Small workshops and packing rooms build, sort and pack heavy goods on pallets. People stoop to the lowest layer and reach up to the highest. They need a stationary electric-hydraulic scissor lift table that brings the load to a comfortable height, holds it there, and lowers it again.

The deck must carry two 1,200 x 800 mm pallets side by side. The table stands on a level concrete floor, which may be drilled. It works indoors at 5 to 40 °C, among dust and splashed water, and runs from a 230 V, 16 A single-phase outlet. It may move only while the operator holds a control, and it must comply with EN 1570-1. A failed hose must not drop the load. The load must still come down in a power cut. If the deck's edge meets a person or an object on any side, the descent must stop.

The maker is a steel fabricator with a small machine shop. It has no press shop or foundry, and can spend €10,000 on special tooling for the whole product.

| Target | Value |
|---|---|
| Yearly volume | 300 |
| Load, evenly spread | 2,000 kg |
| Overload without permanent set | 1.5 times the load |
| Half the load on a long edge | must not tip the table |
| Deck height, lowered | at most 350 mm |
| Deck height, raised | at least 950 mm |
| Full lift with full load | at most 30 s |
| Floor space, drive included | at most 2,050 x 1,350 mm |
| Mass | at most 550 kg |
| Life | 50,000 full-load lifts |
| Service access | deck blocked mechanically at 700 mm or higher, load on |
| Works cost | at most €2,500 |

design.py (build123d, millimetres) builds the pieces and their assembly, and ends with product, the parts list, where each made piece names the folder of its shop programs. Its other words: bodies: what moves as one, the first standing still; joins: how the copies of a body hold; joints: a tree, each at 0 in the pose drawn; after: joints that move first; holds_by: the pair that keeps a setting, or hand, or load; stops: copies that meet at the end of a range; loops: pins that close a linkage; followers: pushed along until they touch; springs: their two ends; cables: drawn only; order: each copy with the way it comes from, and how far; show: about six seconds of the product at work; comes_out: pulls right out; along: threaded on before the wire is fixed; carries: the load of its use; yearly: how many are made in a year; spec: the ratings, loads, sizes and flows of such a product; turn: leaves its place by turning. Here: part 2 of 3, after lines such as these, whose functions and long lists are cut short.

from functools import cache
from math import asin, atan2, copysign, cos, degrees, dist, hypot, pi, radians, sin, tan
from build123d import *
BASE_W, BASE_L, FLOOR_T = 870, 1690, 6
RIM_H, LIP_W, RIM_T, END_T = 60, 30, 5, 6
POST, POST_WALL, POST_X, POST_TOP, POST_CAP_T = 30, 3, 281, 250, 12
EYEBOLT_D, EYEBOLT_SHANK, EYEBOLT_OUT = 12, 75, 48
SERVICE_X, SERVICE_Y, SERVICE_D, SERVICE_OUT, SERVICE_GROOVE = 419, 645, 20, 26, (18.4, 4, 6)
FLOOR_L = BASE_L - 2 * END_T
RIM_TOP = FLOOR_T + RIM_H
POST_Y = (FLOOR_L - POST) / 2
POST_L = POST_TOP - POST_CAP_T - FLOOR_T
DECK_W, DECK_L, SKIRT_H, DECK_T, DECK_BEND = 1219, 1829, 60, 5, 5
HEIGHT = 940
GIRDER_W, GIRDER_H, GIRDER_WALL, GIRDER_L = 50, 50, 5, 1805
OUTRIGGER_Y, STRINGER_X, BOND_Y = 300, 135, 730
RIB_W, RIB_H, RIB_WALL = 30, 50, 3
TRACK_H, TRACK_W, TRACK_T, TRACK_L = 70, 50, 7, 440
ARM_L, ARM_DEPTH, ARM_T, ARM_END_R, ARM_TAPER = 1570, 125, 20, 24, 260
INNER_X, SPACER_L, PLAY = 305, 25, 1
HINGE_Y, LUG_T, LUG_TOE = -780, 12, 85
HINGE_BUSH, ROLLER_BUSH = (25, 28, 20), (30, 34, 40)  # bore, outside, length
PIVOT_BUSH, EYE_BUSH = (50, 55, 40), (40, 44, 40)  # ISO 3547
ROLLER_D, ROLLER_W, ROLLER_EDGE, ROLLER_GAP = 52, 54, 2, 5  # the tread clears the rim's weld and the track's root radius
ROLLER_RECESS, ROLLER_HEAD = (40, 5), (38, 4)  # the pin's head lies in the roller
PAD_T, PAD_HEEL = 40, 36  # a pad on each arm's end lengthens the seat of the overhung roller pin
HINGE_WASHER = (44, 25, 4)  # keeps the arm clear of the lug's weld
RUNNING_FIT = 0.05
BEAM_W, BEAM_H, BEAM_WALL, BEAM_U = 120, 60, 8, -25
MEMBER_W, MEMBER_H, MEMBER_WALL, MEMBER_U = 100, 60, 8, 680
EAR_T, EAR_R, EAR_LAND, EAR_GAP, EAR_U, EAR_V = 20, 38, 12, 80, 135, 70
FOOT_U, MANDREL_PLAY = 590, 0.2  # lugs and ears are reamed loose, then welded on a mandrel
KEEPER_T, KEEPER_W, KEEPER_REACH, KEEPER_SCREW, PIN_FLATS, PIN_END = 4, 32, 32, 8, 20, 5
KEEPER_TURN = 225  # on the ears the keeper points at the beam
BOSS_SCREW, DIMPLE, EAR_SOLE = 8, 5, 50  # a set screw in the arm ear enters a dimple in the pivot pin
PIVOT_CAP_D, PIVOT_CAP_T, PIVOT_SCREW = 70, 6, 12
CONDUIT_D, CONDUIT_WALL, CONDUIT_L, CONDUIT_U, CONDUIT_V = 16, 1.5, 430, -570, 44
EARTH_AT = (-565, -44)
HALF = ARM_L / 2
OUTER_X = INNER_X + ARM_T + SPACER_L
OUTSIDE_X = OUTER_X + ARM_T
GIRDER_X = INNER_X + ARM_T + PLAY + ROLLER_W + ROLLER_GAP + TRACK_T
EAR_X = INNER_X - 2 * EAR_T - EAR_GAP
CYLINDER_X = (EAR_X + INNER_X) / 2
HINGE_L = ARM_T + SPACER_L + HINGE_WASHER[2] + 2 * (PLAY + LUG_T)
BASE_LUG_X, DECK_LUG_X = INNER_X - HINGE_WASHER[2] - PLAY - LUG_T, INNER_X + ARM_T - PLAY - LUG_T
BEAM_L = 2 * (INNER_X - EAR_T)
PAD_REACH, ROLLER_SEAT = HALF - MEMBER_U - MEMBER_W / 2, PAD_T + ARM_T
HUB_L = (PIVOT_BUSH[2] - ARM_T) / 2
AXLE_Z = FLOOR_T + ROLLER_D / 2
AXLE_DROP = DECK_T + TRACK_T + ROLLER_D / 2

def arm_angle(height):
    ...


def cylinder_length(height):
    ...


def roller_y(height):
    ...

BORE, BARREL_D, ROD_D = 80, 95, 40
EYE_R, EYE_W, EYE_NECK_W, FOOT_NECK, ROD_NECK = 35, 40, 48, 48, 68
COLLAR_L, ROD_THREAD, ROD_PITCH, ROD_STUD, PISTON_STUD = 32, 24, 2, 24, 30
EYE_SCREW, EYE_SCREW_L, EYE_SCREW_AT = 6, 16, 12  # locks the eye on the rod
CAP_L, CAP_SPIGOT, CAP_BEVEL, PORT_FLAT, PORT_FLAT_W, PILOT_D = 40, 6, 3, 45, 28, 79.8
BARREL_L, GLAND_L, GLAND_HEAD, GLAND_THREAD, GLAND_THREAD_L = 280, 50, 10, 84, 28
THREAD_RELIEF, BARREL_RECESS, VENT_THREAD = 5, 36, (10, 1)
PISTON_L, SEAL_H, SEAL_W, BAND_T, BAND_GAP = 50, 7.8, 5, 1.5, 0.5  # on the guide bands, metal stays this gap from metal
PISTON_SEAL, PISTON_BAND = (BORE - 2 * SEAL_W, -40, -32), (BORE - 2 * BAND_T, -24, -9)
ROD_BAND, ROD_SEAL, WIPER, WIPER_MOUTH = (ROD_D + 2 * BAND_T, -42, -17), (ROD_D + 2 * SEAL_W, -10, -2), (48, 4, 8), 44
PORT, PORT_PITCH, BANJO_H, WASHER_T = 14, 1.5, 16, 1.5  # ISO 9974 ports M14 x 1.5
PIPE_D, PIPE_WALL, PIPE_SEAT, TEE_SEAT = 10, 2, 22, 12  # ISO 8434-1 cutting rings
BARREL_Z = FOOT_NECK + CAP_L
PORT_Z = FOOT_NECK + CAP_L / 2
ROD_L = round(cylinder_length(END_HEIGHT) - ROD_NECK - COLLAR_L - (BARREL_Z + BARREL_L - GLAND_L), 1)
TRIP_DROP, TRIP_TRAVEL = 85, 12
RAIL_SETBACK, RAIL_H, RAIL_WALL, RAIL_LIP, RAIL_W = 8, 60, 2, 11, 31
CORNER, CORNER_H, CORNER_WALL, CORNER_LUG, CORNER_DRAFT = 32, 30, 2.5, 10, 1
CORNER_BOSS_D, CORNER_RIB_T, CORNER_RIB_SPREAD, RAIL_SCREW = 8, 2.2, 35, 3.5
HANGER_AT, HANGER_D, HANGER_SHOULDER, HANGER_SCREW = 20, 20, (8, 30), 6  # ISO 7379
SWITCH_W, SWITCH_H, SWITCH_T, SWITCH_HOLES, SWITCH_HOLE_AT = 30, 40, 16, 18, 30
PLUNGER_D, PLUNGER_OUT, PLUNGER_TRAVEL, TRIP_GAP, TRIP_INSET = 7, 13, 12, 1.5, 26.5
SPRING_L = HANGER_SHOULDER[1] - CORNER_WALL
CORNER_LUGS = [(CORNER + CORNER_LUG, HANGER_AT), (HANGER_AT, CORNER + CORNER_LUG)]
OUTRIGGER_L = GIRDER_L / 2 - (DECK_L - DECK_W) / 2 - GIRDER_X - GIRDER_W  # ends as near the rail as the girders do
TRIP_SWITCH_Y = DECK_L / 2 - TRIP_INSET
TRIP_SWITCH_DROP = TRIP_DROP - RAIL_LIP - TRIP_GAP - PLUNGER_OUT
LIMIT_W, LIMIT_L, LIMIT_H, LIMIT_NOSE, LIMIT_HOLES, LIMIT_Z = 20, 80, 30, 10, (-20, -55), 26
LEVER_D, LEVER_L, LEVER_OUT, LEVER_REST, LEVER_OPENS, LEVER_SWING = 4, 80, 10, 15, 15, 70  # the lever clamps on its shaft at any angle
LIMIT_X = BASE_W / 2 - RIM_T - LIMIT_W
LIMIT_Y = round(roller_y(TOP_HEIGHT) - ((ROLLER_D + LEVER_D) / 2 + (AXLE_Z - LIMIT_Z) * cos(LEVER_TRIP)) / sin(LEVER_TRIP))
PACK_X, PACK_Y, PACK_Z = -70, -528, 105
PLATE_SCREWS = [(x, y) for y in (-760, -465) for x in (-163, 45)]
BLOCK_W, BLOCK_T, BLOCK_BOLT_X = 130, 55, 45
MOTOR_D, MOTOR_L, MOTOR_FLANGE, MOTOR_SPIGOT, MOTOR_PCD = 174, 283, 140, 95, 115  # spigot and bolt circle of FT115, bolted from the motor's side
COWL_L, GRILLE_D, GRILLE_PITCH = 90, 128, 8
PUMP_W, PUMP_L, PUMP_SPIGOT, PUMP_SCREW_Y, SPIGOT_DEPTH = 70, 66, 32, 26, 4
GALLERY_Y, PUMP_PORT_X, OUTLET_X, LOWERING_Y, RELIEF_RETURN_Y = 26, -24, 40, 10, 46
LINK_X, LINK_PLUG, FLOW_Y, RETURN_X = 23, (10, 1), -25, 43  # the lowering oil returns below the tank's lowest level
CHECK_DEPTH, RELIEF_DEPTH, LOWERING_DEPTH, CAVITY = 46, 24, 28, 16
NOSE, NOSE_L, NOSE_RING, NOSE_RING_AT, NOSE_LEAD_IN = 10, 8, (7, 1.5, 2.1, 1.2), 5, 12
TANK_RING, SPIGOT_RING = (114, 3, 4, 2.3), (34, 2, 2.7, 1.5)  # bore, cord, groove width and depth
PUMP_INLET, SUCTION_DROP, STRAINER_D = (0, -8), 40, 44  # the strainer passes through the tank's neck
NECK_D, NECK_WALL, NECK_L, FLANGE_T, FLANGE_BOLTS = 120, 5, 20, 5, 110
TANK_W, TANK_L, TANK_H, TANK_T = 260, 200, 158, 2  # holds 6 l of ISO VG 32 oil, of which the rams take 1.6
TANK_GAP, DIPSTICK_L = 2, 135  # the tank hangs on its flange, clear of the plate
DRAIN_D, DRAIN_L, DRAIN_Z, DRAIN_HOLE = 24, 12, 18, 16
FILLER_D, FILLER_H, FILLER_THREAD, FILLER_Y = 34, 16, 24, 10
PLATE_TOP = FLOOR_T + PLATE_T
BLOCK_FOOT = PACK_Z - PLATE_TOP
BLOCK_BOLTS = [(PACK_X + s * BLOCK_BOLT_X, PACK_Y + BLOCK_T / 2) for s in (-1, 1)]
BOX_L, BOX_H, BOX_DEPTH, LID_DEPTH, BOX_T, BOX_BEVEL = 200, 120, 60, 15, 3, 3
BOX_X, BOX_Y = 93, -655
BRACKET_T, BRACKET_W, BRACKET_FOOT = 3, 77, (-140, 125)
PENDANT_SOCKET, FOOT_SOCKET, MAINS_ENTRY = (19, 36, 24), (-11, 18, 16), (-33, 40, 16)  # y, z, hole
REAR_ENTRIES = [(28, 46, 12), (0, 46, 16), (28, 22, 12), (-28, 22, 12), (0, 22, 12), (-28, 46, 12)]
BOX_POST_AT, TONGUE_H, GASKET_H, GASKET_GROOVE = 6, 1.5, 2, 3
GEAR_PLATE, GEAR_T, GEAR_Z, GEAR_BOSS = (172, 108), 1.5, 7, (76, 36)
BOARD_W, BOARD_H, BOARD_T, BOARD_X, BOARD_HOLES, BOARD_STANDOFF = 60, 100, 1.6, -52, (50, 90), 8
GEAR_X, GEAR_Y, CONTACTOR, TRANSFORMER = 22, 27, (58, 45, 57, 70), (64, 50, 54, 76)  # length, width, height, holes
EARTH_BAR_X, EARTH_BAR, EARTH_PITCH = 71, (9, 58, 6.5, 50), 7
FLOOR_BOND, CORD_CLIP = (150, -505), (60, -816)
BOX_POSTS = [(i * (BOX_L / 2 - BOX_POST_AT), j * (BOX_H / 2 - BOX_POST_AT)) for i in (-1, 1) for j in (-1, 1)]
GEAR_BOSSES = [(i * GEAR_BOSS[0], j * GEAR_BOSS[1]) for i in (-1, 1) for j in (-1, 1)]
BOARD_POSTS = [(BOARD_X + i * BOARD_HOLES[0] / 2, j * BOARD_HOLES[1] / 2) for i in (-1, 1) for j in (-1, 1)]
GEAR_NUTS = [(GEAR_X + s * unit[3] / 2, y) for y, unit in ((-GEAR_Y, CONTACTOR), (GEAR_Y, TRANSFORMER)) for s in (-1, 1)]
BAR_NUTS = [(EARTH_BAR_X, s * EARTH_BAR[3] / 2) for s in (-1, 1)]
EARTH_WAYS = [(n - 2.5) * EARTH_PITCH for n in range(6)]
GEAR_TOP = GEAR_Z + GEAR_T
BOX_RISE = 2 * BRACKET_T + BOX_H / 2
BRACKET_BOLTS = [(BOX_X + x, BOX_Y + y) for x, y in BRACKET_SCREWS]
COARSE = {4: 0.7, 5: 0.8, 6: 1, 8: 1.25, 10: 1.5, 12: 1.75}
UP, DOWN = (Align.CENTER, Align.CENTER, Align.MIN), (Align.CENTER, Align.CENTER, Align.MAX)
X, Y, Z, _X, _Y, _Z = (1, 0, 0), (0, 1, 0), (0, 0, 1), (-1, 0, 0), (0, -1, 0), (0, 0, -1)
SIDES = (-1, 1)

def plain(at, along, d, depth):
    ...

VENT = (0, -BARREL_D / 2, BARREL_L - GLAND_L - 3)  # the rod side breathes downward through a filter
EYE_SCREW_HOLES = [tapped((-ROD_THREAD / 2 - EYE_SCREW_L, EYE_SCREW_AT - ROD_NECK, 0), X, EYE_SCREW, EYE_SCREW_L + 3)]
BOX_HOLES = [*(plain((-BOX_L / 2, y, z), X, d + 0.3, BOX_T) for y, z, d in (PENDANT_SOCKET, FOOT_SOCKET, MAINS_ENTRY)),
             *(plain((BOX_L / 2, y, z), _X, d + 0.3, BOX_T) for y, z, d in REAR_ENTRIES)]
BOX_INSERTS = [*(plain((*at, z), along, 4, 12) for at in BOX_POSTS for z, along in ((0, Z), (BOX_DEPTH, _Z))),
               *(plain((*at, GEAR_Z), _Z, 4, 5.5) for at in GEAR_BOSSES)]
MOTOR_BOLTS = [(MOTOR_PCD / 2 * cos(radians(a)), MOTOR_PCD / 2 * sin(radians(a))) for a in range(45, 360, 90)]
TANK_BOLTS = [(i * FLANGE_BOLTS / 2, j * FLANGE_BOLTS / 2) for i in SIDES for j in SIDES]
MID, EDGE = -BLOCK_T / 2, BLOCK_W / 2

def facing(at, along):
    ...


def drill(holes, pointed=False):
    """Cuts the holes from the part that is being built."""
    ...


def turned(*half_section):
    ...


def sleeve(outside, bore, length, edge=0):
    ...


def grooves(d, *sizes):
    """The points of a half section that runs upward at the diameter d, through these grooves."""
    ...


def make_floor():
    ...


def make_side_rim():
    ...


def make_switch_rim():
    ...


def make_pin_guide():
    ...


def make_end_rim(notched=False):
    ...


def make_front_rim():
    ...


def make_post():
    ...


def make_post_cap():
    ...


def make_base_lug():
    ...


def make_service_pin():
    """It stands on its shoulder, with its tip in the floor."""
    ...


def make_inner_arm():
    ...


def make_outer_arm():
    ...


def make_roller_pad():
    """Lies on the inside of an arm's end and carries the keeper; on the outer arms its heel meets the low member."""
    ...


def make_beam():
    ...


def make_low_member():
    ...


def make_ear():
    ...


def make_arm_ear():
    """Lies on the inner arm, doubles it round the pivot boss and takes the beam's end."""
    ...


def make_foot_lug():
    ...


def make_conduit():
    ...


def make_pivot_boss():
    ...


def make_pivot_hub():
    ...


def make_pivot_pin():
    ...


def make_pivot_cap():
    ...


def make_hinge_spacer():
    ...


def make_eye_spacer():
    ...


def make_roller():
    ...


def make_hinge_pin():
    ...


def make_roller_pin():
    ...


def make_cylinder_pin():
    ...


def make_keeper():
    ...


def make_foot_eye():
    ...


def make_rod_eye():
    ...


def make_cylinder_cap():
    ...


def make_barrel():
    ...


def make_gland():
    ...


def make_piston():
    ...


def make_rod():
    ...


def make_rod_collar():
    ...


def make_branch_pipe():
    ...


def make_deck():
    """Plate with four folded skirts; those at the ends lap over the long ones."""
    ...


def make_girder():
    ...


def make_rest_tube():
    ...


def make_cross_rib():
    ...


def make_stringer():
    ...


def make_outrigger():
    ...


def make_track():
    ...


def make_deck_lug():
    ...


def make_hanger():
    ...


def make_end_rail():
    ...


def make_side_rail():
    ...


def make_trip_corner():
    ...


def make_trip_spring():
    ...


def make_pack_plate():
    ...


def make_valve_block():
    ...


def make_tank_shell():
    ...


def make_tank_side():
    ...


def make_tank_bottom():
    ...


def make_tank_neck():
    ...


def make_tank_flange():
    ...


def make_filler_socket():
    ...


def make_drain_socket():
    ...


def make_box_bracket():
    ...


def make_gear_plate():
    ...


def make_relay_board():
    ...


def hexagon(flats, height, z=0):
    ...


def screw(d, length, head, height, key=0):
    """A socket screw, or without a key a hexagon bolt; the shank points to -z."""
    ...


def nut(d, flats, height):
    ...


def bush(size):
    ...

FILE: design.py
def u_cup(bore):
    r, w, h = bore / 2, SEAL_W, SEAL_H
    return turned((r + 0.2, 0), (r + w - 0.2, 0), (r + w + 0.3, h - 1), (r + w - 0.6, h), (r + 3.5, h), (r + 2.5, 4),
                  (r + 1.5, h), (r + 0.6, h), (r - 0.3, h - 1))

def make_wiper():
    r, (root, z0, z1) = ROD_D / 2, WIPER
    return turned((r + 0.5, z0), (root / 2, z0), (root / 2, z1), (r + 1.8, z1), (r + 0.6, z1 + 3), (r - 0.3, z1 + 3), (r + 0.5, z1))


def guide_band(groove, face):
    root, z0, z1 = groove
    return Pos(0, 0, z0) * sleeve(max(root, face), min(root, face), z1 - z0)


def make_ram_breather():
    with BuildPart() as breather:
        Cylinder(VENT_THREAD[0] / 2, 6, align=DOWN)
        hexagon(13, 4)
        add(turned((0, 4), (5.5, 4), (4, 9), (0, 9)))
        drill([plain((0, 0, -6), Z, 5, 13)])
    return breather.part


def screw_plug(d, length, key, collar=0):
    with BuildPart() as plug:
        Cylinder(d / 2, length, align=DOWN)
        if collar:
            Cylinder(collar / 2, 3, align=UP)
        with BuildSketch(plug.faces().sort_by(Axis.Z)[-1]):
            RegularPolygon(key / 2, 6, major_radius=False)
        extrude(amount=-0.8 * key, mode=Mode.SUBTRACT)
    return plug.part


def o_ring(bore, cord):
    with BuildPart() as ring:
        Torus((bore + cord) / 2, cord / 2)
    return ring.part


@cache
def make_eyebolt():
    with BuildPart() as bolt:
        Cylinder(EYEBOLT_D / 2, EYEBOLT_SHANK, align=DOWN)
        add(turned((0, 0), (12, 0), (12, 6), (8, 13), (0, 13)))
        with Locations((0, 0, 32)):
            Torus(18, 4.5, rotation=(90, 0, 0))
    return bolt.part


def make_shoulder_screw():
    d, length = HANGER_SHOULDER
    with BuildPart() as part:
        with Locations((0, 0, length)):
            add(screw(d, length, 13, 5.5, 4))
        Cylinder(HANGER_SCREW / 2, 11, align=DOWN)
    return part.part


@cache
def make_switch():
    with BuildPart() as body:
        Box(SWITCH_W, SWITCH_T, SWITCH_H, align=DOWN)
        fillet(body.edges().filter_by(Axis.Y), 2)
        drill([plain((0, 0, 0), _Z, PLUNGER_D + 0.1, 8 + PLUNGER_TRAVEL)])
        drill(plain((s * SWITCH_HOLES / 2, SWITCH_T / 2, -SWITCH_HOLE_AT), _Y, 4.3, SWITCH_T) for s in SIDES)
    return body.part


def make_plunger():
    r = PLUNGER_D / 2
    return turned((0, -8), (r, -8), (r, PLUNGER_OUT - 1), (r - 1, PLUNGER_OUT), (0, PLUNGER_OUT))


def make_limit_switch():
    """The lever's shaft lies along x, through the origin."""
    with BuildPart() as body:
        with Locations((0, LIMIT_NOSE)):
            Box(LIMIT_W, LIMIT_L, LIMIT_H, align=(Align.MIN, Align.MAX, Align.CENTER))
        fillet(body.edges().filter_by(Axis.X), 2)
        drill([plain((0, 0, 0), X, 7.1, 12), *(plain((0, y, 0), X, 4.3, LIMIT_W) for y in LIMIT_HOLES)])
    return body.part

def make_limit_lever():
    with BuildPart() as lever:
        with Locations(facing((0, 0, 0), _X)):
            add(turned((0, -12), (3.5, -12), (3.5, 2), (6, 2), (6, LEVER_OUT + 4), (0, LEVER_OUT + 4)))
        with BuildSketch(Plane.XZ), Locations((-LEVER_OUT, 0)):
            Circle(LEVER_D / 2)
        extrude(amount=-LEVER_L)
        fillet(lever.edges().sort_by(Axis.Y)[-1], 1.5)
    return lever.part


def make_earth_terminal():
    with BuildPart() as terminal:
        Box(26, 18, 12, align=UP)
        Hole(3.2)
    return terminal.part

def make_motor():
    r, cowl = MOTOR_D / 2, MOTOR_L - COWL_L
    with BuildPart() as motor:
        add(turned((0, -3), (MOTOR_SPIGOT / 2, -3), (MOTOR_SPIGOT / 2, 0), (MOTOR_FLANGE / 2, 0), (MOTOR_FLANGE / 2, 10), (48, 10), (48, 42),
                   (74, 46), (74, 58), (70, 58), (70, cowl), (r - 2, cowl), (r - 2, cowl + 10), (0, cowl + 10)))
        with BuildSketch(Plane.XY.offset(46)):  # fins stand upright and level, foot pads lie between them
            for turn in (0, 90):
                with Locations(Rot(0, 0, turn)), GridLocations(10, 1, 9, 1):
                    Rectangle(2.5, MOTOR_D)
            Circle(r - 2, mode=Mode.INTERSECT)
        extrude(amount=cowl - 46)
        with Locations((0, 0, 125)):
            with GridLocations(112, 112, 2, 2):
                Box(20, 20, 120)
            with Locations((0, r - 2, 0)):
                Box(44, 3, 80)  # rating plate
            with Locations((0, r - 1, -35), (0, r - 1, 35)):
                Sphere(2.2)  # its rivets
        with Locations(*(facing((i * 56, 68, z), _Y) for i in SIDES for z in (85, 165))):
            Cylinder(8, 2, align=UP)
            Cylinder(4.5, 10, align=UP, mode=Mode.SUBTRACT)
        for x, height, taper in ((60, 66, 0), (132, 11, 12)):  # terminal box with the capacitors, and its lid
            with BuildSketch(Plane.YZ.offset(x)) as outline:
                with Locations((0, 120)):
                    Rectangle(108, 140)
                chamfer(outline.vertices(), 11)
            extrude(amount=height, taper=taper)
        with BuildSketch(Plane.YZ.offset(126)), Locations((0, 120)):
            RectangleRounded(116, 148, 6)
        extrude(amount=6)
        with Locations(*(facing((132, i * 52, 120 + j * 68), X) for i in SIDES for j in SIDES)):
            add(screw(4, 4, 7, 2.5, 2.5))
        with Locations(facing((106, -54, 165), _Y)):
            Cylinder(11, 18, align=UP)  # cable gland
        drill(plain((x, y, 0), Z, 9, 10) for x, y in MOTOR_BOLTS)
        drill([plain((0, 0, -3), Z, 19.2, 43)])
    return motor.part


def make_motor_cowl():
    r, face = MOTOR_D / 2, GRILLE_D / 2
    with BuildPart() as cowl:
        Cylinder(r, COWL_L, align=UP)
        fillet(cowl.edges().group_by(Axis.Z)[-1], 18)
        offset(amount=-2, openings=cowl.faces().sort_by(Axis.Z)[0])
        with Locations((0, 0, COWL_L - 0.5)):
            Torus(face + 1, 2)
        with BuildSketch(Plane.XY.offset(COWL_L)):
            grid = GridLocations(GRILLE_PITCH, GRILLE_PITCH, 15, 15).local_locations
            with Locations(*(Rot(0, 0, 25) * at for at in grid if 12 < at.position.length < face - 5)):
                Rectangle(4.5, 4.5)
            Circle(2)
        extrude(amount=-2, mode=Mode.SUBTRACT)
        with PolarLocations(r - 0.2, 4, 25), Locations(facing((0, 0, 6), X)):
            add(screw(4, 1, 7, 2.5, 2.5))
    return cowl.part


def make_motor_shaft():
    with BuildPart() as shaft:
        with Locations((0, 0, 40)):
            Cylinder(9.5, 65, align=DOWN)
        with Locations((0, 0, -25)):
            Box(6, 20, 12, align=UP, mode=Mode.SUBTRACT)  # drive slot
    return shaft.part


def make_coupling():
    with BuildPart() as coupling:
        with Locations((0, 0, -25)):
            Cylinder(11, 22, align=DOWN)
            Box(5.9, 18, 11, align=UP)
        with Locations((0, 0, -47)):
            Box(24, 5.1, 9, align=UP, mode=Mode.SUBTRACT)
    return coupling.part


def make_pump():
    with BuildPart() as pump:
        with BuildSketch():
            RectangleRounded(PUMP_W, PUMP_W, 10)
        extrude(amount=-PUMP_L)
        Cylinder(PUMP_SPIGOT / 2, 6, align=UP)
        drill(plain((0, s * PUMP_SCREW_Y, 0), _Z, 8.5, PUMP_L) for s in SIDES)
        drill([plain((0, 0, 6), _Z, 12.1, 36), plain((PUMP_PORT_X, GALLERY_Y, 0), _Z, 6, 20),
               plain((PUMP_PORT_X, GALLERY_Y, 0), _Z, 10.2, 1.15), plain((*PUMP_INLET, -PUMP_L), Z, 16, 16)])
    return pump.part


def make_pump_shaft():
    with BuildPart() as shaft:
        with Locations((0, 0, 8)):
            Cylinder(6, 38, align=DOWN)
            Box(10, 5, 8, align=UP)
    return shaft.part


def make_strainer():
    """A suction elbow that holds its strainer below the lowest oil level."""
    knee, r, cup = 35, STRAINER_D / 2, SUCTION_DROP - 18
    with BuildPart() as strainer:
        with Locations((0, 0, -12)):
            Cylinder(8, knee + 20, align=UP)
        with Locations(facing((0, 0, knee), Y)):
            add(turned((0, 0), (7, 0), (7, cup), (r, cup), (r, SUCTION_DROP), (0, SUCTION_DROP)))
        drill([plain((0, 0, -12), Z, 10, knee + 16), plain((0, 0, knee), Y, 9, SUCTION_DROP), plain((0, SUCTION_DROP, knee), _Y, 2 * r - 4, 16)])
    return strainer.part


def make_breather():
    t = FILLER_THREAD / 2
    return turned((6, -12), (t, -12), (t, 0), (19, 0), (19, 6), (16, 8), (16, 14), (19, 16), (19, 30), (6, 30))


def make_breather_cap():
    return turned((0, -DIPSTICK_L), (2, -DIPSTICK_L), (2, -8), (6, -8), (6, 0), (18, 0), (18, 3), (16, 5), (0, 5))


def cartridge(depth, bore=0):
    """A screw-in valve: hexagon over a bonded seal, thread, stem with side ports, and a nose with a ring groove."""
    nose, end, (_, _, width, deep) = NOSE - RUNNING_FIT, -depth - NOSE_L, NOSE_RING
    ring = -depth - NOSE_RING_AT
    with BuildPart() as valve:
        hexagon(24, 8 - WASHER_T, WASHER_T)
        add(turned((0, end), (nose / 2, end), *grooves(nose, (NOSE - 2 * deep, ring - width / 2, ring + width / 2)), (nose / 2, 1 - depth),
                   (5.5, 1 - depth), (5.5, -12), (CAVITY / 2, -12), (CAVITY / 2, WASHER_T), (0, WASHER_T)))
        if bore:
            drill([plain((0, 0, end), Z, bore, NOSE_L + 9), plain((-6, 0, 5 - depth), X, 5, 12), plain((0, -6, 5 - depth), Y, 5, 12)])
    return valve.part


def make_check_valve():
    return cartridge(CHECK_DEPTH, 5)


def make_relief_valve():
    with BuildPart() as valve:
        add(cartridge(RELIEF_DEPTH))
        hexagon(16, 9, 8)
        add(turned((0, 17), (7, 17), (6, 22), (3, 24), (0, 24)))
    return valve.part


def make_lowering_valve():
    with BuildPart() as valve:
        add(cartridge(LOWERING_DEPTH, 4))
        add(turned((0, 8), (9, 8), (9, 12), (16, 12), (16, 44), (9, 44), (9, 50), (4, 50), (4, 53), (0, 53)))
        with BuildSketch(Plane.XY.offset(53)):  # the knob that opens it by hand
            Circle(8)
            with PolarLocations(8.5, 12):
                Circle(1.2, mode=Mode.SUBTRACT)
        extrude(amount=9)
        with Locations((0, 20, 28)):
            Box(20, 12, 20)  # coil plug
        drill([plain((0, 0, -LOWERING_DEPTH), Z, 7.1, 34)])
    return valve.part


def make_flow_control():
    with BuildPart() as valve:
        add(cartridge(LOWERING_DEPTH, 4))
        add(turned((0, 8), (9, 8), (9, 24), (7, 26), (0, 26)))  # houses the spool's spring
    return valve.part


def make_poppet():
    return turned((0, 0), (3.5, 0), (3.5, 30), (0, 30))


def banjo(tail):
    with BuildPart() as part:
        Cylinder(12, BANJO_H, align=UP)
        with Locations(facing((0, 0, BANJO_H / 2), X)):
            add(tail)
        drill([plain((0, 0, 0), Z, PORT + 0.1, BANJO_H), plain((0, 0, 3), Z, 19, BANJO_H - 6), plain((0, 0, BANJO_H / 2), X, 6, 70)])
    return part.part


def compression_end(seat):
    with BuildPart() as end:
        Cylinder(7, seat + 12, align=UP)
        hexagon(17, 13, seat - 1)
        drill([plain((0, 0, seat), Z, PIPE_D, 12)])
    return end.part


def make_pipe_banjo():
    return banjo(compression_end(PIPE_SEAT))


def make_hose_banjo():
    return banjo(turned((0, 0), (6, 0), (6, 24), (9, 24), (9, 58), (8, 60), (0, 60)))


def make_banjo_bolt():
    length = BANJO_H + 2 * WASHER_T + 12
    with BuildPart() as bolt:
        add(screw(PORT, length, 19, 7))
        drill([plain((0, 0, -length), Z, 6, length - 5), plain((-8, 0, -WASHER_T - BANJO_H / 2), X, 5, 16)])
    return bolt.part


def make_tee():
    with BuildPart() as tee:
        with Locations(facing((0, 0, 0), X), facing((0, 0, 0), _X)):
            add(compression_end(TEE_SEAT))
        Cylinder(PORT / 2, 24, align=UP)
        drill([plain((-30, 0, 0), X, 7, 60), plain((0, 0, 0), Z, 6, 24)])
    return tee.part


def make_hose_end():
    with BuildPart() as end:
        hexagon(19, 14)
        add(turned((0, 14), (6, 14), (6, 18), (9, 18), (9, 48), (8, 50), (0, 50)))
        drill([plain((0, 0, 0), Z, PORT, 10), plain((0, 0, 0), Z, 6, 50)])
    return end.part


def socket(d, flange, pins):
    with BuildPart() as part:
        add(turned((0, -12), (d / 2, -12), (d / 2, 0), (flange / 2, 0), (flange / 2, 2), (d / 2, 2), (d / 2, 9),
                   (d / 2 - 1.5, 9), (d / 2 - 1.5, 1), (0, 1)))
        with PolarLocations(d / 5, pins, 45):
            Cylinder(d / 20, 7, align=UP)
    return part.part


def cable_gland(d, flats, height):
    with BuildPart() as gland:
        hexagon(flats, 3.5)
        add(turned((0, -8), (d / 2, -8), (d / 2, 5.5), (flats / 2 + 0.5, 5.5), (flats / 2 + 0.5, height - 6), (d / 2 - 1, height), (0, height)))
        Hole(d / 4 + 0.25)
    return gland.part


def box_room(inset):
    """What lies inside the enclosure's wall and corner posts; the lid screws stand outside the gasket."""
    with BuildSketch() as room:
        Rectangle(BOX_L - 2 * inset, BOX_H - 2 * inset)
        for x, y in BOX_POSTS:
            with Locations((copysign(BOX_L / 2, x), copysign(BOX_H / 2, y))):
                RectangleRounded(2 * (BOX_POST_AT + 4.5 + inset), 2 * (BOX_POST_AT + 4.5 + inset), 4.5 + inset, mode=Mode.SUBTRACT)
    return room.sketch


def box_rim(width):
    return box_room((BOX_T - width) / 2) - box_room((BOX_T + width) / 2)


def box_half(depth):
    with BuildPart() as half:
        Box(BOX_L, BOX_H, depth, align=UP)
        chamfer(half.edges().filter_by(Axis.Z), BOX_BEVEL)
        extrude(Pos(0, 0, BOX_T) * box_room(BOX_T), amount=depth, mode=Mode.SUBTRACT)
    return half.part


def make_control_box():
    with BuildPart() as box:
        add(box_half(BOX_DEPTH))
        extrude(Pos(0, 0, BOX_DEPTH) * box_rim(1), amount=TONGUE_H)
        with Locations(*GEAR_BOSSES):
            Cylinder(4, GEAR_Z, align=UP)
        drill(BOX_HOLES + BOX_INSERTS)
    return box.part


def make_box_lid():
    with BuildPart() as lid:
        add(box_half(LID_DEPTH))
        extrude(Pos(0, 0, LID_DEPTH - GASKET_GROOVE) * box_rim(1.6), amount=GASKET_GROOVE, mode=Mode.SUBTRACT)
        drill(plain((*at, 0), Z, d, depth) for at in BOX_POSTS for d, depth in ((4.5, LID_DEPTH), (8, 7)))
    return lid.part


def make_lid_gasket():
    return extrude(box_rim(1.6), amount=GASKET_H)


def make_earth_bar():
    w, length, h, holes = EARTH_BAR
    with BuildPart() as bar:
        Box(w, length, h, align=UP)
        with GridLocations(1, holes, 1, 2):
            Hole(2.2)
        with Locations(*((0, y, h) for y in EARTH_WAYS)):
            Cylinder(2.7, 2, align=UP)
        drill(plain((-w / 2, y, h / 2), X, 4, w) for y in EARTH_WAYS)
    return bar.part


def footed_unit(length, w, h, holes):
    with BuildPart() as unit:
        Box(length, w, h, align=UP)
        Box(holes + 10, w - 10, 2, align=UP)
        with GridLocations(holes, 1, 2, 1):
            Hole(2.2)
    return unit.part


def make_clinch_nut():
    return turned((2, -0.9), (2.7, -0.9), (2.7, 0), (3.95, 0), (3.95, 2), (2, 2))


def make_fuse_holder():
    return turned((0, -40), (5, -40), (5, -10), (6, -10), (6, 0), (8, 0), (8, 4), (6.5, 4), (6.5, 14), (0, 14))


def make_conduit_bush():
    r = CONDUIT_D / 2
    return turned((4, -8), (r - CONDUIT_WALL, -8), (r - CONDUIT_WALL, 0), (r, 0), (r, 2), (4, 2))


def make_cord_clip():
    with BuildPart() as clip:
        with BuildSketch(Plane.YZ):
            with Locations((-12.5, 6.3)):
                Circle(6.3)
                Circle(4, mode=Mode.SUBTRACT)
            with Locations((6, 0)):
                Rectangle(18.5, 1.6, align=(Align.MAX, Align.MIN))
        extrude(amount=6, both=True)
        Hole(2.65)
    return clip.part


def make_plug():
    with BuildPart() as plug:
        add(turned((0, 0), (18, 0), (18, 18), (12, 36), (7, 42), (6, 56), (0, 56)))
        with GridLocations(19, 1, 2, 1):
            Cylinder(2.4, 19, align=DOWN)
    return plug.part


# ---- Places

ANGLE = arm_angle(HEIGHT)
UPPER_Z, ROLLER_Y = HEIGHT - AXLE_DROP, roller_y(HEIGHT)
UNDER_DECK = HEIGHT - DECK_T
PIVOT = (0, (HINGE_Y + ROLLER_Y) / 2, (AXLE_Z + UPPER_Z) / 2)
FLIP = Rot(180, 0, 0)


def side_view(at, turn=0):
    """x along the table, y up, z across it."""
    return Plane(at, x_dir=Y, z_dir=X).location * Rot(0, 0, turn)


def on(place, *point):
    return tuple((place * Pos(*point)).position)


def way(place, direction):
    return tuple(Vector(on(place, *direction)) - place.position)


def outward(place, s, x, turn=0):
    """At x from the middle on side s, with z pointing away from the middle."""
    return place * Pos(0, 0, s * x) * Rot(0, 0, turn) * (FLIP if s < 0 else Rot())


INNER, OUTER = side_view(PIVOT, ANGLE), side_view(PIVOT, -ANGLE)
LOW_HINGE, TOP_HINGE = side_view((0, HINGE_Y, AXLE_Z)), side_view((0, HINGE_Y, UPPER_Z))
LOW_AXLE, TOP_AXLE = OUTER * Pos(HALF, 0), INNER * Pos(HALF, 0)
FOOT, EAR = OUTER * Pos(FOOT_U, 0), INNER * Pos(EAR_U, EAR_V)
LENGTH = cylinder_length(HEIGHT)
RAM = Plane(FOOT.position, x_dir=X, z_dir=EAR.position - FOOT.position).location
RAMS = [RAM * Pos(s * CYLINDER_X, 0) for s in SIDES]
GLANDS = [ram * Pos(0, 0, BARREL_Z + BARREL_L) for ram in RAMS]
PISTON_Z = LENGTH - ROD_NECK - COLLAR_L - ROD_L
ACROSS = Plane((0, 0, 0), x_dir=Y, z_dir=X).location
HINGES = [outward(at, s, x) for at, x in ((LOW_HINGE, BASE_LUG_X), (TOP_HINGE, DECK_LUG_X)) for s in SIDES]
AXLES = [outward(at, s, x - PAD_T, 180) for at, x in ((LOW_AXLE, OUTER_X), (TOP_AXLE, INNER_X)) for s in SIDES]
RAM_PINS = [outward(at, s, EAR_X, turn) for at, turn in ((FOOT, 180), (EAR, KEEPER_TURN)) for s in SIDES]
KEEPERS = HINGES + AXLES + RAM_PINS
POSTS = [(i * POST_X, j * POST_Y) for j in SIDES for i in SIDES]
CORNERS = [Pos(i * DECK_W / 2, j * DECK_L / 2, HEIGHT - TRIP_DROP) * Rot(0, 0, 90 * n)
           for n, (i, j) in enumerate(((-1, -1), (1, -1), (1, 1), (-1, 1)))]
HANGERS = [at * Pos(HANGER_AT, HANGER_AT, CORNER_H) for at in CORNERS]
TRIP_SWITCHES = [(i * (GIRDER_X - SWITCH_T / 2), j * TRIP_SWITCH_Y, HEIGHT - TRIP_SWITCH_DROP) for j in SIDES for i in SIDES]
SWITCHES = [Plane(at, x_dir=(0, -at[0], 0), z_dir=_Z).location for at in TRIP_SWITCHES]
LIMIT = Pos(LIMIT_X, LIMIT_Y, LIMIT_Z)
CONDUITS = [INNER * facing((CONDUIT_U, CONDUIT_V, INNER_X - CONDUIT_D / 2), X),
            OUTER * facing((-220, 0, OUTSIDE_X + CONDUIT_D / 2), _X),
            facing((BASE_W / 2 - RIM_T - CONDUIT_D / 2, -380, FLOOR_T + CONDUIT_D / 2), Y),
            *(facing((-s * CONDUIT_L / 2, s * (POST_Y + (RIB_W + CONDUIT_D) / 2), UNDER_DECK - RIB_H / 2), (s, 0, 0)) for s in SIDES),
            *(facing((-GIRDER_X - GIRDER_W / 2, (s * 700 - CONDUIT_L) / 2, UNDER_DECK - GIRDER_H - CONDUIT_D / 2), Y) for s in SIDES)]
CONDUIT_ENDS = [at * end for at in CONDUITS for end in (FLIP, Pos(0, 0, CONDUIT_L))]
PACK = Pos(PACK_X, PACK_Y, PACK_Z) * Rot(90, 0, 0)
PUMP = PACK * Pos(0, 0, -BLOCK_T)
TANK = Pos(PACK_X, PACK_Y + BLOCK_T + FLANGE_T + NECK_L + TANK_L / 2, PLATE_TOP + TANK_GAP)
FILLER = TANK * Pos(0, FILLER_Y, TANK_H)
DRAIN = TANK * facing((0, TANK_L / 2, DRAIN_Z), Y)
LOWERING = PACK * Plane((EDGE, LOWERING_Y, MID), x_dir=Z, z_dir=X).location * Rot(0, 0, 180)
CHECK, RELIEF = PACK * facing((-EDGE, GALLERY_Y, MID), _X), PACK * facing((PUMP_PORT_X, EDGE, MID), Y)
FLOW = PACK * facing((EDGE, FLOW_Y, MID), X)
CARTRIDGES = [(CHECK, CHECK_DEPTH), (RELIEF, RELIEF_DEPTH), (LOWERING, LOWERING_DEPTH), (FLOW, LOWERING_DEPTH)]
PORTS = [*(ram * Plane((0, PORT_FLAT, PORT_Z), x_dir=(-s, 0, 0), z_dir=Y).location for s, ram in zip(SIDES, RAMS)),
         Pos(on(PACK, OUTLET_X, EDGE, MID)) * Rot(0, 0, 25)]
TEE = RAM * Pos(0, PORT_FLAT + WASHER_T + BANJO_H / 2, PORT_Z) * Rot(65, 0, 0)
BOX = side_view((BOX_X, BOX_Y, FLOOR_T + BOX_RISE))
GEAR = BOX * Pos(0, 0, GEAR_Z)
BACK = BOX * Pos(0, 0, GEAR_TOP)
LID = BOX * Pos(0, 0, BOX_DEPTH + LID_DEPTH) * FLIP
BOARD = GEAR * Pos(BOARD_X, 0, BOARD_STANDOFF)
FRONT = [BOX * facing((-BOX_L / 2, y, z), _X) for y, z, _ in (PENDANT_SOCKET, FOOT_SOCKET, MAINS_ENTRY)]

REAR = [BOX * facing((BOX_L / 2, y, z), X) for y, z, _ in REAR_ENTRIES]
BEHIND = Pos(0, 0, -BOX_T) * FLIP
EARTH = outward(OUTER * Pos(*EARTH_AT), -1, OUTSIDE_X)
BONDS = [Pos(*FLOOR_BOND, FLOOR_T), facing((-GIRDER_X - GIRDER_W, -BOND_Y, UNDER_DECK - GIRDER_H / 2), _X)]  # earth points of base and deck, bare of paint
CLIP = Pos(*CORD_CLIP, FLOOR_T)

PLUG = facing((-240, 20 - FLOOR_L / 2, FLOOR_T + 18), X)

if __name__ == "__main__":
    assembly = Compound(children=[
        make_floor(),  # Floor-1
        Rot(0, 0, 180) * Pos(BASE_W / 2, 0, RIM_TOP) * Rot(0, 180, 0) * make_side_rim(),  # Side rim-1
        Pos(BASE_W / 2, 0, RIM_TOP) * Rot(0, 180, 0) * make_switch_rim(),  # Switch rim-1
        *[Pos(s * SERVICE_X, SERVICE_Y, RIM_TOP) * make_pin_guide() for s in SIDES],  # Pin guide
        Pos(0, -FLOOR_L / 2) * Rot(90, 0, 0) * make_front_rim(),  # Front rim-1
        Pos(0, BASE_L / 2) * Rot(90, 0, 0) * make_end_rim(),  # End rim-1
        *[Pos(x, y, FLOOR_T + POST_L / 2) * make_post() for x, y in POSTS],  # Post
        *[Pos(x, y, FLOOR_T + POST_L) * make_post_cap() for x, y in POSTS],  # Post cap
        *[LOW_HINGE * Pos(0, 0, s * (BASE_LUG_X + LUG_T / 2 + x)) * make_base_lug() for s in SIDES for x in (0, HINGE_L - LUG_T)],  # Base lug
        *[Pos(x, y, POST_TOP + EYEBOLT_OUT) * Rot(0, 0, turn) * make_eyebolt() for (x, y), turn in zip(POSTS, (10, 65, 0, 45))],  # Eyebolt
        *[Pos(s * SERVICE_X, -SERVICE_Y, FLOOR_T) * make_service_pin() for s in SIDES],  # Service pin

        *[INNER * Pos(0, 0, s * (INNER_X + ARM_T / 2)) * make_inner_arm() for s in SIDES],  # Inner arm
        *[OUTER * Pos(0, 0, s * (OUTER_X + ARM_T / 2)) * make_outer_arm() for s in SIDES],  # Outer arm
        *[at * Pos(0, 0, PAD_T / 2) * FLIP * make_roller_pad() for at in AXLES],  # Roller pad
        INNER * Pos(BEAM_U, 0) * make_beam(),  # Beam-1
        *[EAR * Pos(0, 0, s * (EAR_X + EAR_T / 2)) * make_ear() for s in SIDES],  # Ear
        *[EAR * Pos(0, 0, s * (INNER_X - EAR_T / 2)) * make_arm_ear() for s in SIDES],  # Arm ear
        *[at * make_conduit() for at in CONDUITS[:2]],  # Arm conduit
        *[at * make_conduit() for at in CONDUITS[2:]],  # Frame conduit
        *[at * make_conduit_bush() for at in CONDUIT_ENDS],  # Conduit bush
        OUTER * Pos(MEMBER_U, 0) * make_low_member(),  # Low member-1
        *[FOOT * Pos(0, 0, s * x) * make_foot_lug() for s in SIDES for x in (EAR_X + EAR_T / 2, INNER_X - EAR_T / 2)],  # Foot lug
        *[outward(INNER, s, INNER_X + ARM_T, -90) * make_pivot_boss() for s in SIDES],  # Pivot boss
        *[outward(OUTER, s, OUTER_X) * FLIP * make_pivot_hub() for s in SIDES],  # Pivot hub
        *[outward(INNER, s, BEAM_L / 2 + PLAY, -90) * make_pivot_pin() for s in SIDES],  # Pivot pin
        *[INNER * facing((0, -EAR_SOLE, s * (INNER_X - EAR_T / 2)), _Y) * screw_plug(BOSS_SCREW, 30, 4) for s in SIDES],  # Boss screw
        *[outward(INNER, s, OUTER_X - HUB_L) * bush(PIVOT_BUSH) for s in SIDES],  # Pivot bush
        *[outward(INNER, s, OUTSIDE_X + HUB_L + PLAY) * make_pivot_cap() for s in SIDES],  # Pivot cap
        *[outward(INNER, s, OUTSIDE_X + HUB_L + PLAY + PIVOT_CAP_T) * screw(PIVOT_SCREW, 25, 18, 7.5) for s in SIDES],  # Pivot bolt
        *[outward(at, s, x) * bush(HINGE_BUSH) for at, x in ((LOW_HINGE, INNER_X), (TOP_HINGE, OUTER_X)) for s in SIDES],  # Hinge bush
        *[outward(at, s, INNER_X + ARM_T) * make_hinge_spacer() for at in (LOW_HINGE, TOP_HINGE) for s in SIDES],  # Hinge spacer
        *[outward(at, s, x) * sleeve(*HINGE_WASHER) for at, x in ((LOW_HINGE, INNER_X - HINGE_WASHER[2]), (TOP_HINGE, OUTSIDE_X)) for s in SIDES],  # Hinge washer
        *[at * make_hinge_pin() for at in HINGES],  # Hinge pin
        *[at * make_roller_pin() for at in AXLES],  # Roller pin
        *[at * Pos(0, 0, ROLLER_SEAT + PLAY) * make_roller() for at in AXLES],  # Roller
        *[at * Pos(0, 0, ROLLER_SEAT + PLAY + ROLLER_W - ROLLER_RECESS[1] - ROLLER_BUSH[2]) * bush(ROLLER_BUSH) for at in AXLES],  # Roller bush
        *[at * make_cylinder_pin() for at in RAM_PINS],  # Cylinder pin
        *[at * Pos(0, 0, EAR_T + PLAY / 2 + z) * make_eye_spacer() for at in RAM_PINS for z in (0, (EAR_GAP + EYE_W) / 2)],  # Eye spacer
        *[at * make_keeper() for at in KEEPERS],  # Keeper
        *[at * Pos(KEEPER_REACH, 0, -KEEPER_T) * FLIP * screw(KEEPER_SCREW, 12, 13, 8, 6) for at in KEEPERS],  # Keeper screw
        EARTH * make_earth_terminal(),  # Earth terminal-1
        EARTH * Pos(0, 0, 12) * sleeve(11, 6.4, 0.7),  # Terminal lock washer-1
        EARTH * Pos(0, 0, 12.7) * screw(6, 20, 10, 6, 5),  # Earth screw-1

        *[ram * ACROSS * FLIP * make_foot_eye() for ram in RAMS],  # Foot eye
        *[ram * Pos(0, 0, FOOT_NECK) * make_cylinder_cap() for ram in RAMS],  # Cylinder cap
        *[ram * Pos(0, 0, BARREL_Z) * make_barrel() for ram in RAMS],  # Barrel
        *[ram * Pos(0, 0, BARREL_Z) * facing(VENT, _Y) * make_ram_breather() for ram in RAMS],  # Ram breather
        *[at * make_gland() for at in GLANDS],  # Gland
        *[at * Pos(0, 0, ROD_SEAL[2]) * FLIP * u_cup(ROD_D) for at in GLANDS],  # Rod seal
        *[at * make_wiper() for at in GLANDS],  # Wiper
        *[at * guide_band(ROD_BAND, ROD_D) for at in GLANDS],  # Rod band
        *[ram * Pos(0, 0, PISTON_Z) * make_piston() for ram in RAMS],  # Piston
        *[ram * Pos(0, 0, PISTON_Z + PISTON_SEAL[2]) * FLIP * u_cup(PISTON_SEAL[0]) for ram in RAMS],  # Piston seal
        *[ram * Pos(0, 0, PISTON_Z) * guide_band(PISTON_BAND, BORE - 2 * RUNNING_FIT) for ram in RAMS],  # Piston band
        *[ram * Pos(0, 0, PISTON_Z) * make_rod() for ram in RAMS],  # Rod
        *[ram * Pos(0, 0, PISTON_Z + ROD_L) * make_rod_collar() for ram in RAMS],  # Rod collar
        *[ram * Pos(0, 0, LENGTH) * ACROSS * make_rod_eye() for ram in RAMS],  # Rod eye
        *[ram * Pos(0, 0, LENGTH) * ACROSS * facing(EYE_SCREW_HOLES[0]["at"], _X) * screw_plug(EYE_SCREW, EYE_SCREW_L, 3) for ram in RAMS],  # Eye screw
        *[at * Pos(0, 0, EAR_T + (EAR_GAP - EYE_W) / 2) * bush(EYE_BUSH) for at in RAM_PINS],  # Eye bush
        *[at * Pos(0, 0, z) * sleeve(22, PORT, WASHER_T) for at in PORTS for z in (0, WASHER_T + BANJO_H)],  # Bonded seal
        *[at * Pos(0, 0, WASHER_T) * make_pipe_banjo() for at in PORTS[:2]],  # Pipe banjo
        *[at * Pos(0, 0, 2 * WASHER_T + BANJO_H) * make_banjo_bolt() for at in PORTS[:2]],  # Burst valve
        *[at * facing((PIPE_SEAT, 0, WASHER_T + BANJO_H / 2), X) * make_branch_pipe() for at in PORTS[:2]],  # Branch pipe
        TEE * make_tee(),  # Tee-1
        TEE * Pos(0, 0, 14) * make_hose_end(),  # Hose end-1
        PORTS[2] * Pos(0, 0, WASHER_T) * make_hose_banjo(),  # Hose banjo-1
        PORTS[2] * Pos(0, 0, 2 * WASHER_T + BANJO_H) * make_banjo_bolt(),  # Banjo bolt-1

        Pos(0, 0, HEIGHT) * FLIP * make_deck(),  # Deck-1
        *[Rot(0, 0, turn) * Pos(GIRDER_X + GIRDER_W / 2, 0, UNDER_DECK - GIRDER_H / 2) * make_girder() for turn in (180, 0)],  # Girder
        *[side_view((0, s * POST_Y, UNDER_DECK - RIB_H / 2)) * make_rest_tube() for s in SIDES],  # Rest tube
        side_view((0, 0, UNDER_DECK - RIB_H / 2)) * make_cross_rib(),  # Cross rib-1
        *[Pos(i * STRINGER_X, j * POST_Y / 2, UNDER_DECK - RIB_H / 2) * Rot(90, 0, 0) * make_stringer() for i in SIDES for j in SIDES],  # Stringer
        *[side_view((i * (GIRDER_X + GIRDER_W + OUTRIGGER_L / 2), j * OUTRIGGER_Y, UNDER_DECK - RIB_H / 2)) * make_outrigger() for i in SIDES for j in SIDES],  # Outrigger
        *[Pos(s * GIRDER_X, POST_Y - (RIB_W + TRACK_L) / 2, UNDER_DECK - TRACK_H / 2) * Rot(90, 0, 90 * s) * make_track() for s in SIDES],  # Track
        *[TOP_HINGE * Pos(0, 0, s * (DECK_LUG_X + LUG_T / 2 + x)) * FLIP * make_deck_lug() for s in SIDES for x in (0, HINGE_L - LUG_T)],  # Deck lug
        *[at * Pos(0, 0, SPRING_L) * make_hanger() for at in HANGERS],  # Hanger
        *[at * make_trip_corner() for at in CORNERS],  # Trip corner
        *[at * Pos(DECK_W / 2, 0) * ACROSS * make_end_rail() for at in CORNERS[::2]],  # End rail
        *[at * Pos(DECK_L / 2, 0) * ACROSS * make_side_rail() for at in CORNERS[1::2]],  # Side rail
        *[at * Pos(*lug, RAIL_LIP) * screw(RAIL_SCREW, 9.5, 6.6, 2.9, 2) for at in CORNERS for lug in CORNER_LUGS],  # Rail screw
        *[at * make_trip_spring() for at in HANGERS],  # Trip spring
        *[at * Pos(0, 0, SPRING_L) * FLIP * make_shoulder_screw() for at in HANGERS],  # Hanger screw
        *[at * make_switch() for at in SWITCHES],  # Switch
        *[at * make_plunger() for at in SWITCHES],  # Switch plunger
        *[at * facing((s * SWITCH_HOLES / 2, SWITCH_T / 2, -SWITCH_HOLE_AT), Y) * screw(4, 20, 7, 4, 3) for at in SWITCHES for s in SIDES],  # Switch screw
        LIMIT * make_limit_switch(),  # Limit switch-1
        LIMIT * Rot(LEVER_REST, 0, 0) * make_limit_lever(),  # Limit lever-1
        *[LIMIT * facing((0, y, 0), _X) * screw(4, 25, 7, 4, 3) for y in LIMIT_HOLES],  # Limit screw

        Pos(0, 0, FLOOR_T) * make_pack_plate(),  # Pack plate-1
        *[Pos(x, y, PLATE_TOP) * screw(5, 10, 9.5, 2.75, 3) for x, y in PLATE_SCREWS],  # Plate screw
        PACK * make_valve_block(),  # Valve block-1
        *[Pos(x, y, FLOOR_T) * FLIP * screw(10, 20, 17.5, 5.5, 6) for x, y in BLOCK_BOLTS],  # Block screw
        PACK * make_motor(),  # Motor-1
        PACK * Pos(0, 0, MOTOR_L - COWL_L) * make_motor_cowl(),  # Motor cowl-1
        PACK * make_motor_shaft(),  # Motor shaft-1
        *[PACK * Pos(x, y, 10) * Rot(0, 0, degrees(atan2(y, x)) + 30) * screw(8, 22, 13, 5.3) for x, y in MOTOR_BOLTS],  # Motor bolt
        PACK * make_coupling(),  # Coupling-1
        PUMP * make_pump(),  # Pump-1
        PUMP * make_pump_shaft(),  # Pump shaft-1
        PUMP * Pos(PUMP_PORT_X, GALLERY_Y, -0.575) * o_ring(6.5, 1.5),  # Pump ring-1
        *[PUMP * Pos(0, s * PUMP_SCREW_Y, -PUMP_L) * FLIP * screw(8, 80, 13, 8, 6) for s in SIDES],  # Pump screw
        PUMP * Pos(*PUMP_INLET, -PUMP_L) * FLIP * make_strainer(),  # Strainer-1
        CHECK * make_check_valve(),  # Check valve-1
        RELIEF * make_relief_valve(),  # Relief valve-1
        LOWERING * make_lowering_valve(),  # Lowering valve-1
        LOWERING * Pos(0, 0, -LOWERING_DEPTH) * make_poppet(),  # Lowering poppet-1
        FLOW * make_flow_control(),  # Flow control-1
        *[at * sleeve(24, CAVITY, WASHER_T) for at, _ in CARTRIDGES],  # Cartridge seal

        *[at * Pos(0, 0, -depth - NOSE_RING_AT) * o_ring(*NOSE_RING[:2]) for at, depth in CARTRIDGES],  # Nose ring
        PACK * facing((LINK_X, 1 - BLOCK_FOOT, MID), _Y) * screw_plug(LINK_PLUG[0], 8, 5),  # Link plug-1

        PUMP * Pos(0, 0, SPIGOT_RING[3] / 2) * o_ring(*SPIGOT_RING[:2]),  # Spigot ring-1
        PUMP * Pos(0, 0, TANK_RING[3] / 2) * o_ring(*TANK_RING[:2]),  # Tank ring-1
        PUMP * FLIP * make_tank_flange(),  # Tank flange-1
        PUMP * Pos(0, 0, -FLANGE_T) * FLIP * make_tank_neck(),  # Tank neck-1
        TANK * make_tank_shell(),  # Tank shell-1
        TANK * make_tank_bottom(),  # Tank bottom-1
        *[TANK * side_view((s * (TANK_W - TANK_T) / 2, 0, TANK_T)) * make_tank_side() for s in SIDES],  # Tank side
        FILLER * make_filler_socket(),  # Filler socket-1
        DRAIN * make_drain_socket(),  # Drain socket-1
        DRAIN * Pos(0, 0, DRAIN_L) * sleeve(18, PORT, WASHER_T),  # Drain ring-1
        DRAIN * Pos(0, 0, DRAIN_L + WASHER_T) * screw_plug(PORT, 12, 6, 19),  # Drain plug-1
        FILLER * Pos(0, 0, FILLER_H) * make_breather(),  # Breather-1
        FILLER * Pos(0, 0, FILLER_H + 30) * make_breather_cap(),  # Breather cap-1
        *[PUMP * Pos(x, y, -FLANGE_T) * FLIP * screw(6, 14, 10, 4) for x, y in TANK_BOLTS],  # Tank bolt

        Pos(BOX_X, BOX_Y, FLOOR_T) * make_box_bracket(),  # Box bracket-1
        *[Pos(x, y, FLOOR_T + BRACKET_T) * screw(5, 8, 9.5, 2.75, 3) for x, y in BRACKET_BOLTS],  # Bracket screw
        BOX * make_control_box(),  # Control box-1
        LID * make_box_lid(),  # Box lid-1
        LID * Pos(0, 0, LID_DEPTH - GASKET_GROOVE) * make_lid_gasket(),  # Lid gasket-1
        *[BOX * Pos(*at, -BRACKET_T) * FLIP * screw(4, 12, 7, 2.8) for at in BOX_POSTS],  # Box bolt
        *[LID * Pos(*at, 7) * FLIP * screw(4, 16, 7, 4, 3) for at in BOX_POSTS],  # Lid screw
        GEAR * make_gear_plate(),  # Gear plate-1
        *[GEAR * Pos(*at) * sleeve(4.2, 3, BOARD_STANDOFF) for at in BOARD_POSTS],  # Board standoff
        BOARD * make_relay_board(),  # Relay board-1
        *[GEAR * Pos(*at, BOARD_STANDOFF + BOARD_T) * screw(3, 6, 5.5, 3, 2.5) for at in BOARD_POSTS],  # Board screw
        *[GEAR * Pos(*at) * FLIP * make_clinch_nut() for at in GEAR_NUTS + BAR_NUTS],  # Clinch nut
        BACK * Pos(GEAR_X, -GEAR_Y) * footed_unit(*CONTACTOR),  # Contactor-1
        BACK * Pos(GEAR_X, GEAR_Y) * footed_unit(*TRANSFORMER),  # Transformer-1
        *[BACK * Pos(*at, z) * screw(4, 6, 7.6, 2.2, 2.5) for places, z in ((GEAR_NUTS, 2), (GEAR_BOSSES, 0)) for at in places],  # Gear screw
        BACK * Pos(EARTH_BAR_X, 0) * make_earth_bar(),  # Earth bar-1
        *[BACK * Pos(*at, EARTH_BAR[2]) * screw(4, 10, 7.6, 2.2, 2.5) for at in BAR_NUTS],  # Bar screw
        *[at * sleeve(8, 4.3, 0.5) for at in BONDS],  # Tag lock washer
        *[at * Pos(0, 0, 0.5) * sleeve(9, 4.3, 1) for at in BONDS],  # Earth tag
        *[at * Pos(0, 0, 1.5) * screw(4, 6, 7.6, 2.2, 2.5) for at in BONDS],  # Tag screw
        FRONT[0] * socket(PENDANT_SOCKET[2], 40, 4),  # Pendant socket-1
        FRONT[0] * BEHIND * nut(PENDANT_SOCKET[2], 28, 4),  # Socket nut-1
        FRONT[1] * socket(FOOT_SOCKET[2], 20, 3),  # Foot socket-1
        *[at * cable_gland(16, 19, 23) for at in (FRONT[2], REAR[1])],  # Large gland
        *[at * BEHIND * nut(16, 22, 5) for at in (FRONT[2], REAR[1], FRONT[1])],  # Large locknut
        *[at * cable_gland(12, 15, 21) for at in (REAR[0], *REAR[2:5])],  # Small gland
        *[at * BEHIND * nut(12, 18, 5) for at in (REAR[0], *REAR[2:])],  # Small locknut
        REAR[5] * make_fuse_holder(),  # Fuse holder-1
        CLIP * make_cord_clip(),  # Cord clip-1
        CLIP * Pos(0, 0, 1.6) * screw(4, 6, 7.6, 2.2, 2.5),  # Clip screw-1
        PLUG * make_plug(),  # Plug-1
    ])


def copies(name, *numbers):
    return [f"{name}-{n}" for n in numbers]


def every(name, count):
    return copies(name, *range(1, count + 1))


def all_of(count, *names):
    return [copy for name in names for copy in every(name, count)]


def made(material, finish, *names, **more):
    return {name: {"folder": name.lower().replace(" ", "_"), "material": material, "finish": finish, **more} for name in names}


def bought(name, material, finish, *threads, **more):
    return {"bought": name, "material": material, "finish": finish, **({"threads": list(threads)} if threads else {}), **more}


def thread(male, d, pitch, z0, z1):
    return {"male": male, "d": d, "pitch": pitch, "from": [0, 0, z0], "to": [0, 0, z1]}


def inserts(holes):
    return [{**thread(False, hole["d"], COARSE[hole["d"]], 0, 0), "from": hole["at"],
             "to": tuple(Vector(hole["at"]) + Vector(hole["along"]) * hole["depth"])} for hole in holes]


def joined(how, firsts, seconds):
    """Joins the copies pair by pair; a single name is joined to each of the others."""
    return [[a, b, how] for a, b in zip([firsts] * len(seconds) if isinstance(firsts, str) else firsts, seconds)]


def put(names, direction, travel=60):
    return {"put": [names] if isinstance(names, str) else names, "from": direction, "travel": travel}


def each(names, places, move, *then):
    """One step a copy: a move in its own place, and further moves until it is out."""
    return [{"put": [name], "path": [way(at, move), *then]} for name, at in zip(names, places)]


def group(name, first, *steps):
    return {"group": name, "steps": [{"put": [first]}, *steps]}


def pinned(pins, numbers, travel, *then, fork=12):
    """Pins go in from the keeper's side, or with a negative travel from the other."""
    places = [KEEPERS[n - 1] for n in numbers]
    keepers = [{"put": [f"Keeper-{n}"], "path": [way(at, (fork, 0, 0)), way(at, (0, 0, -30)), *then]} for n, at in zip(numbers, places)]
    return [*each(pins, places, (0, 0, -travel), *(then if travel > 0 else ())), *keepers, *each(copies("Keeper screw", *numbers), places, (0, 0, -30), *then)]


def bushed(*conduits):
    return [put(f"Conduit bush-{n}", way(CONDUIT_ENDS[n - 1], Z), 20) for k in conduits for n in (2 * k - 1, 2 * k)]
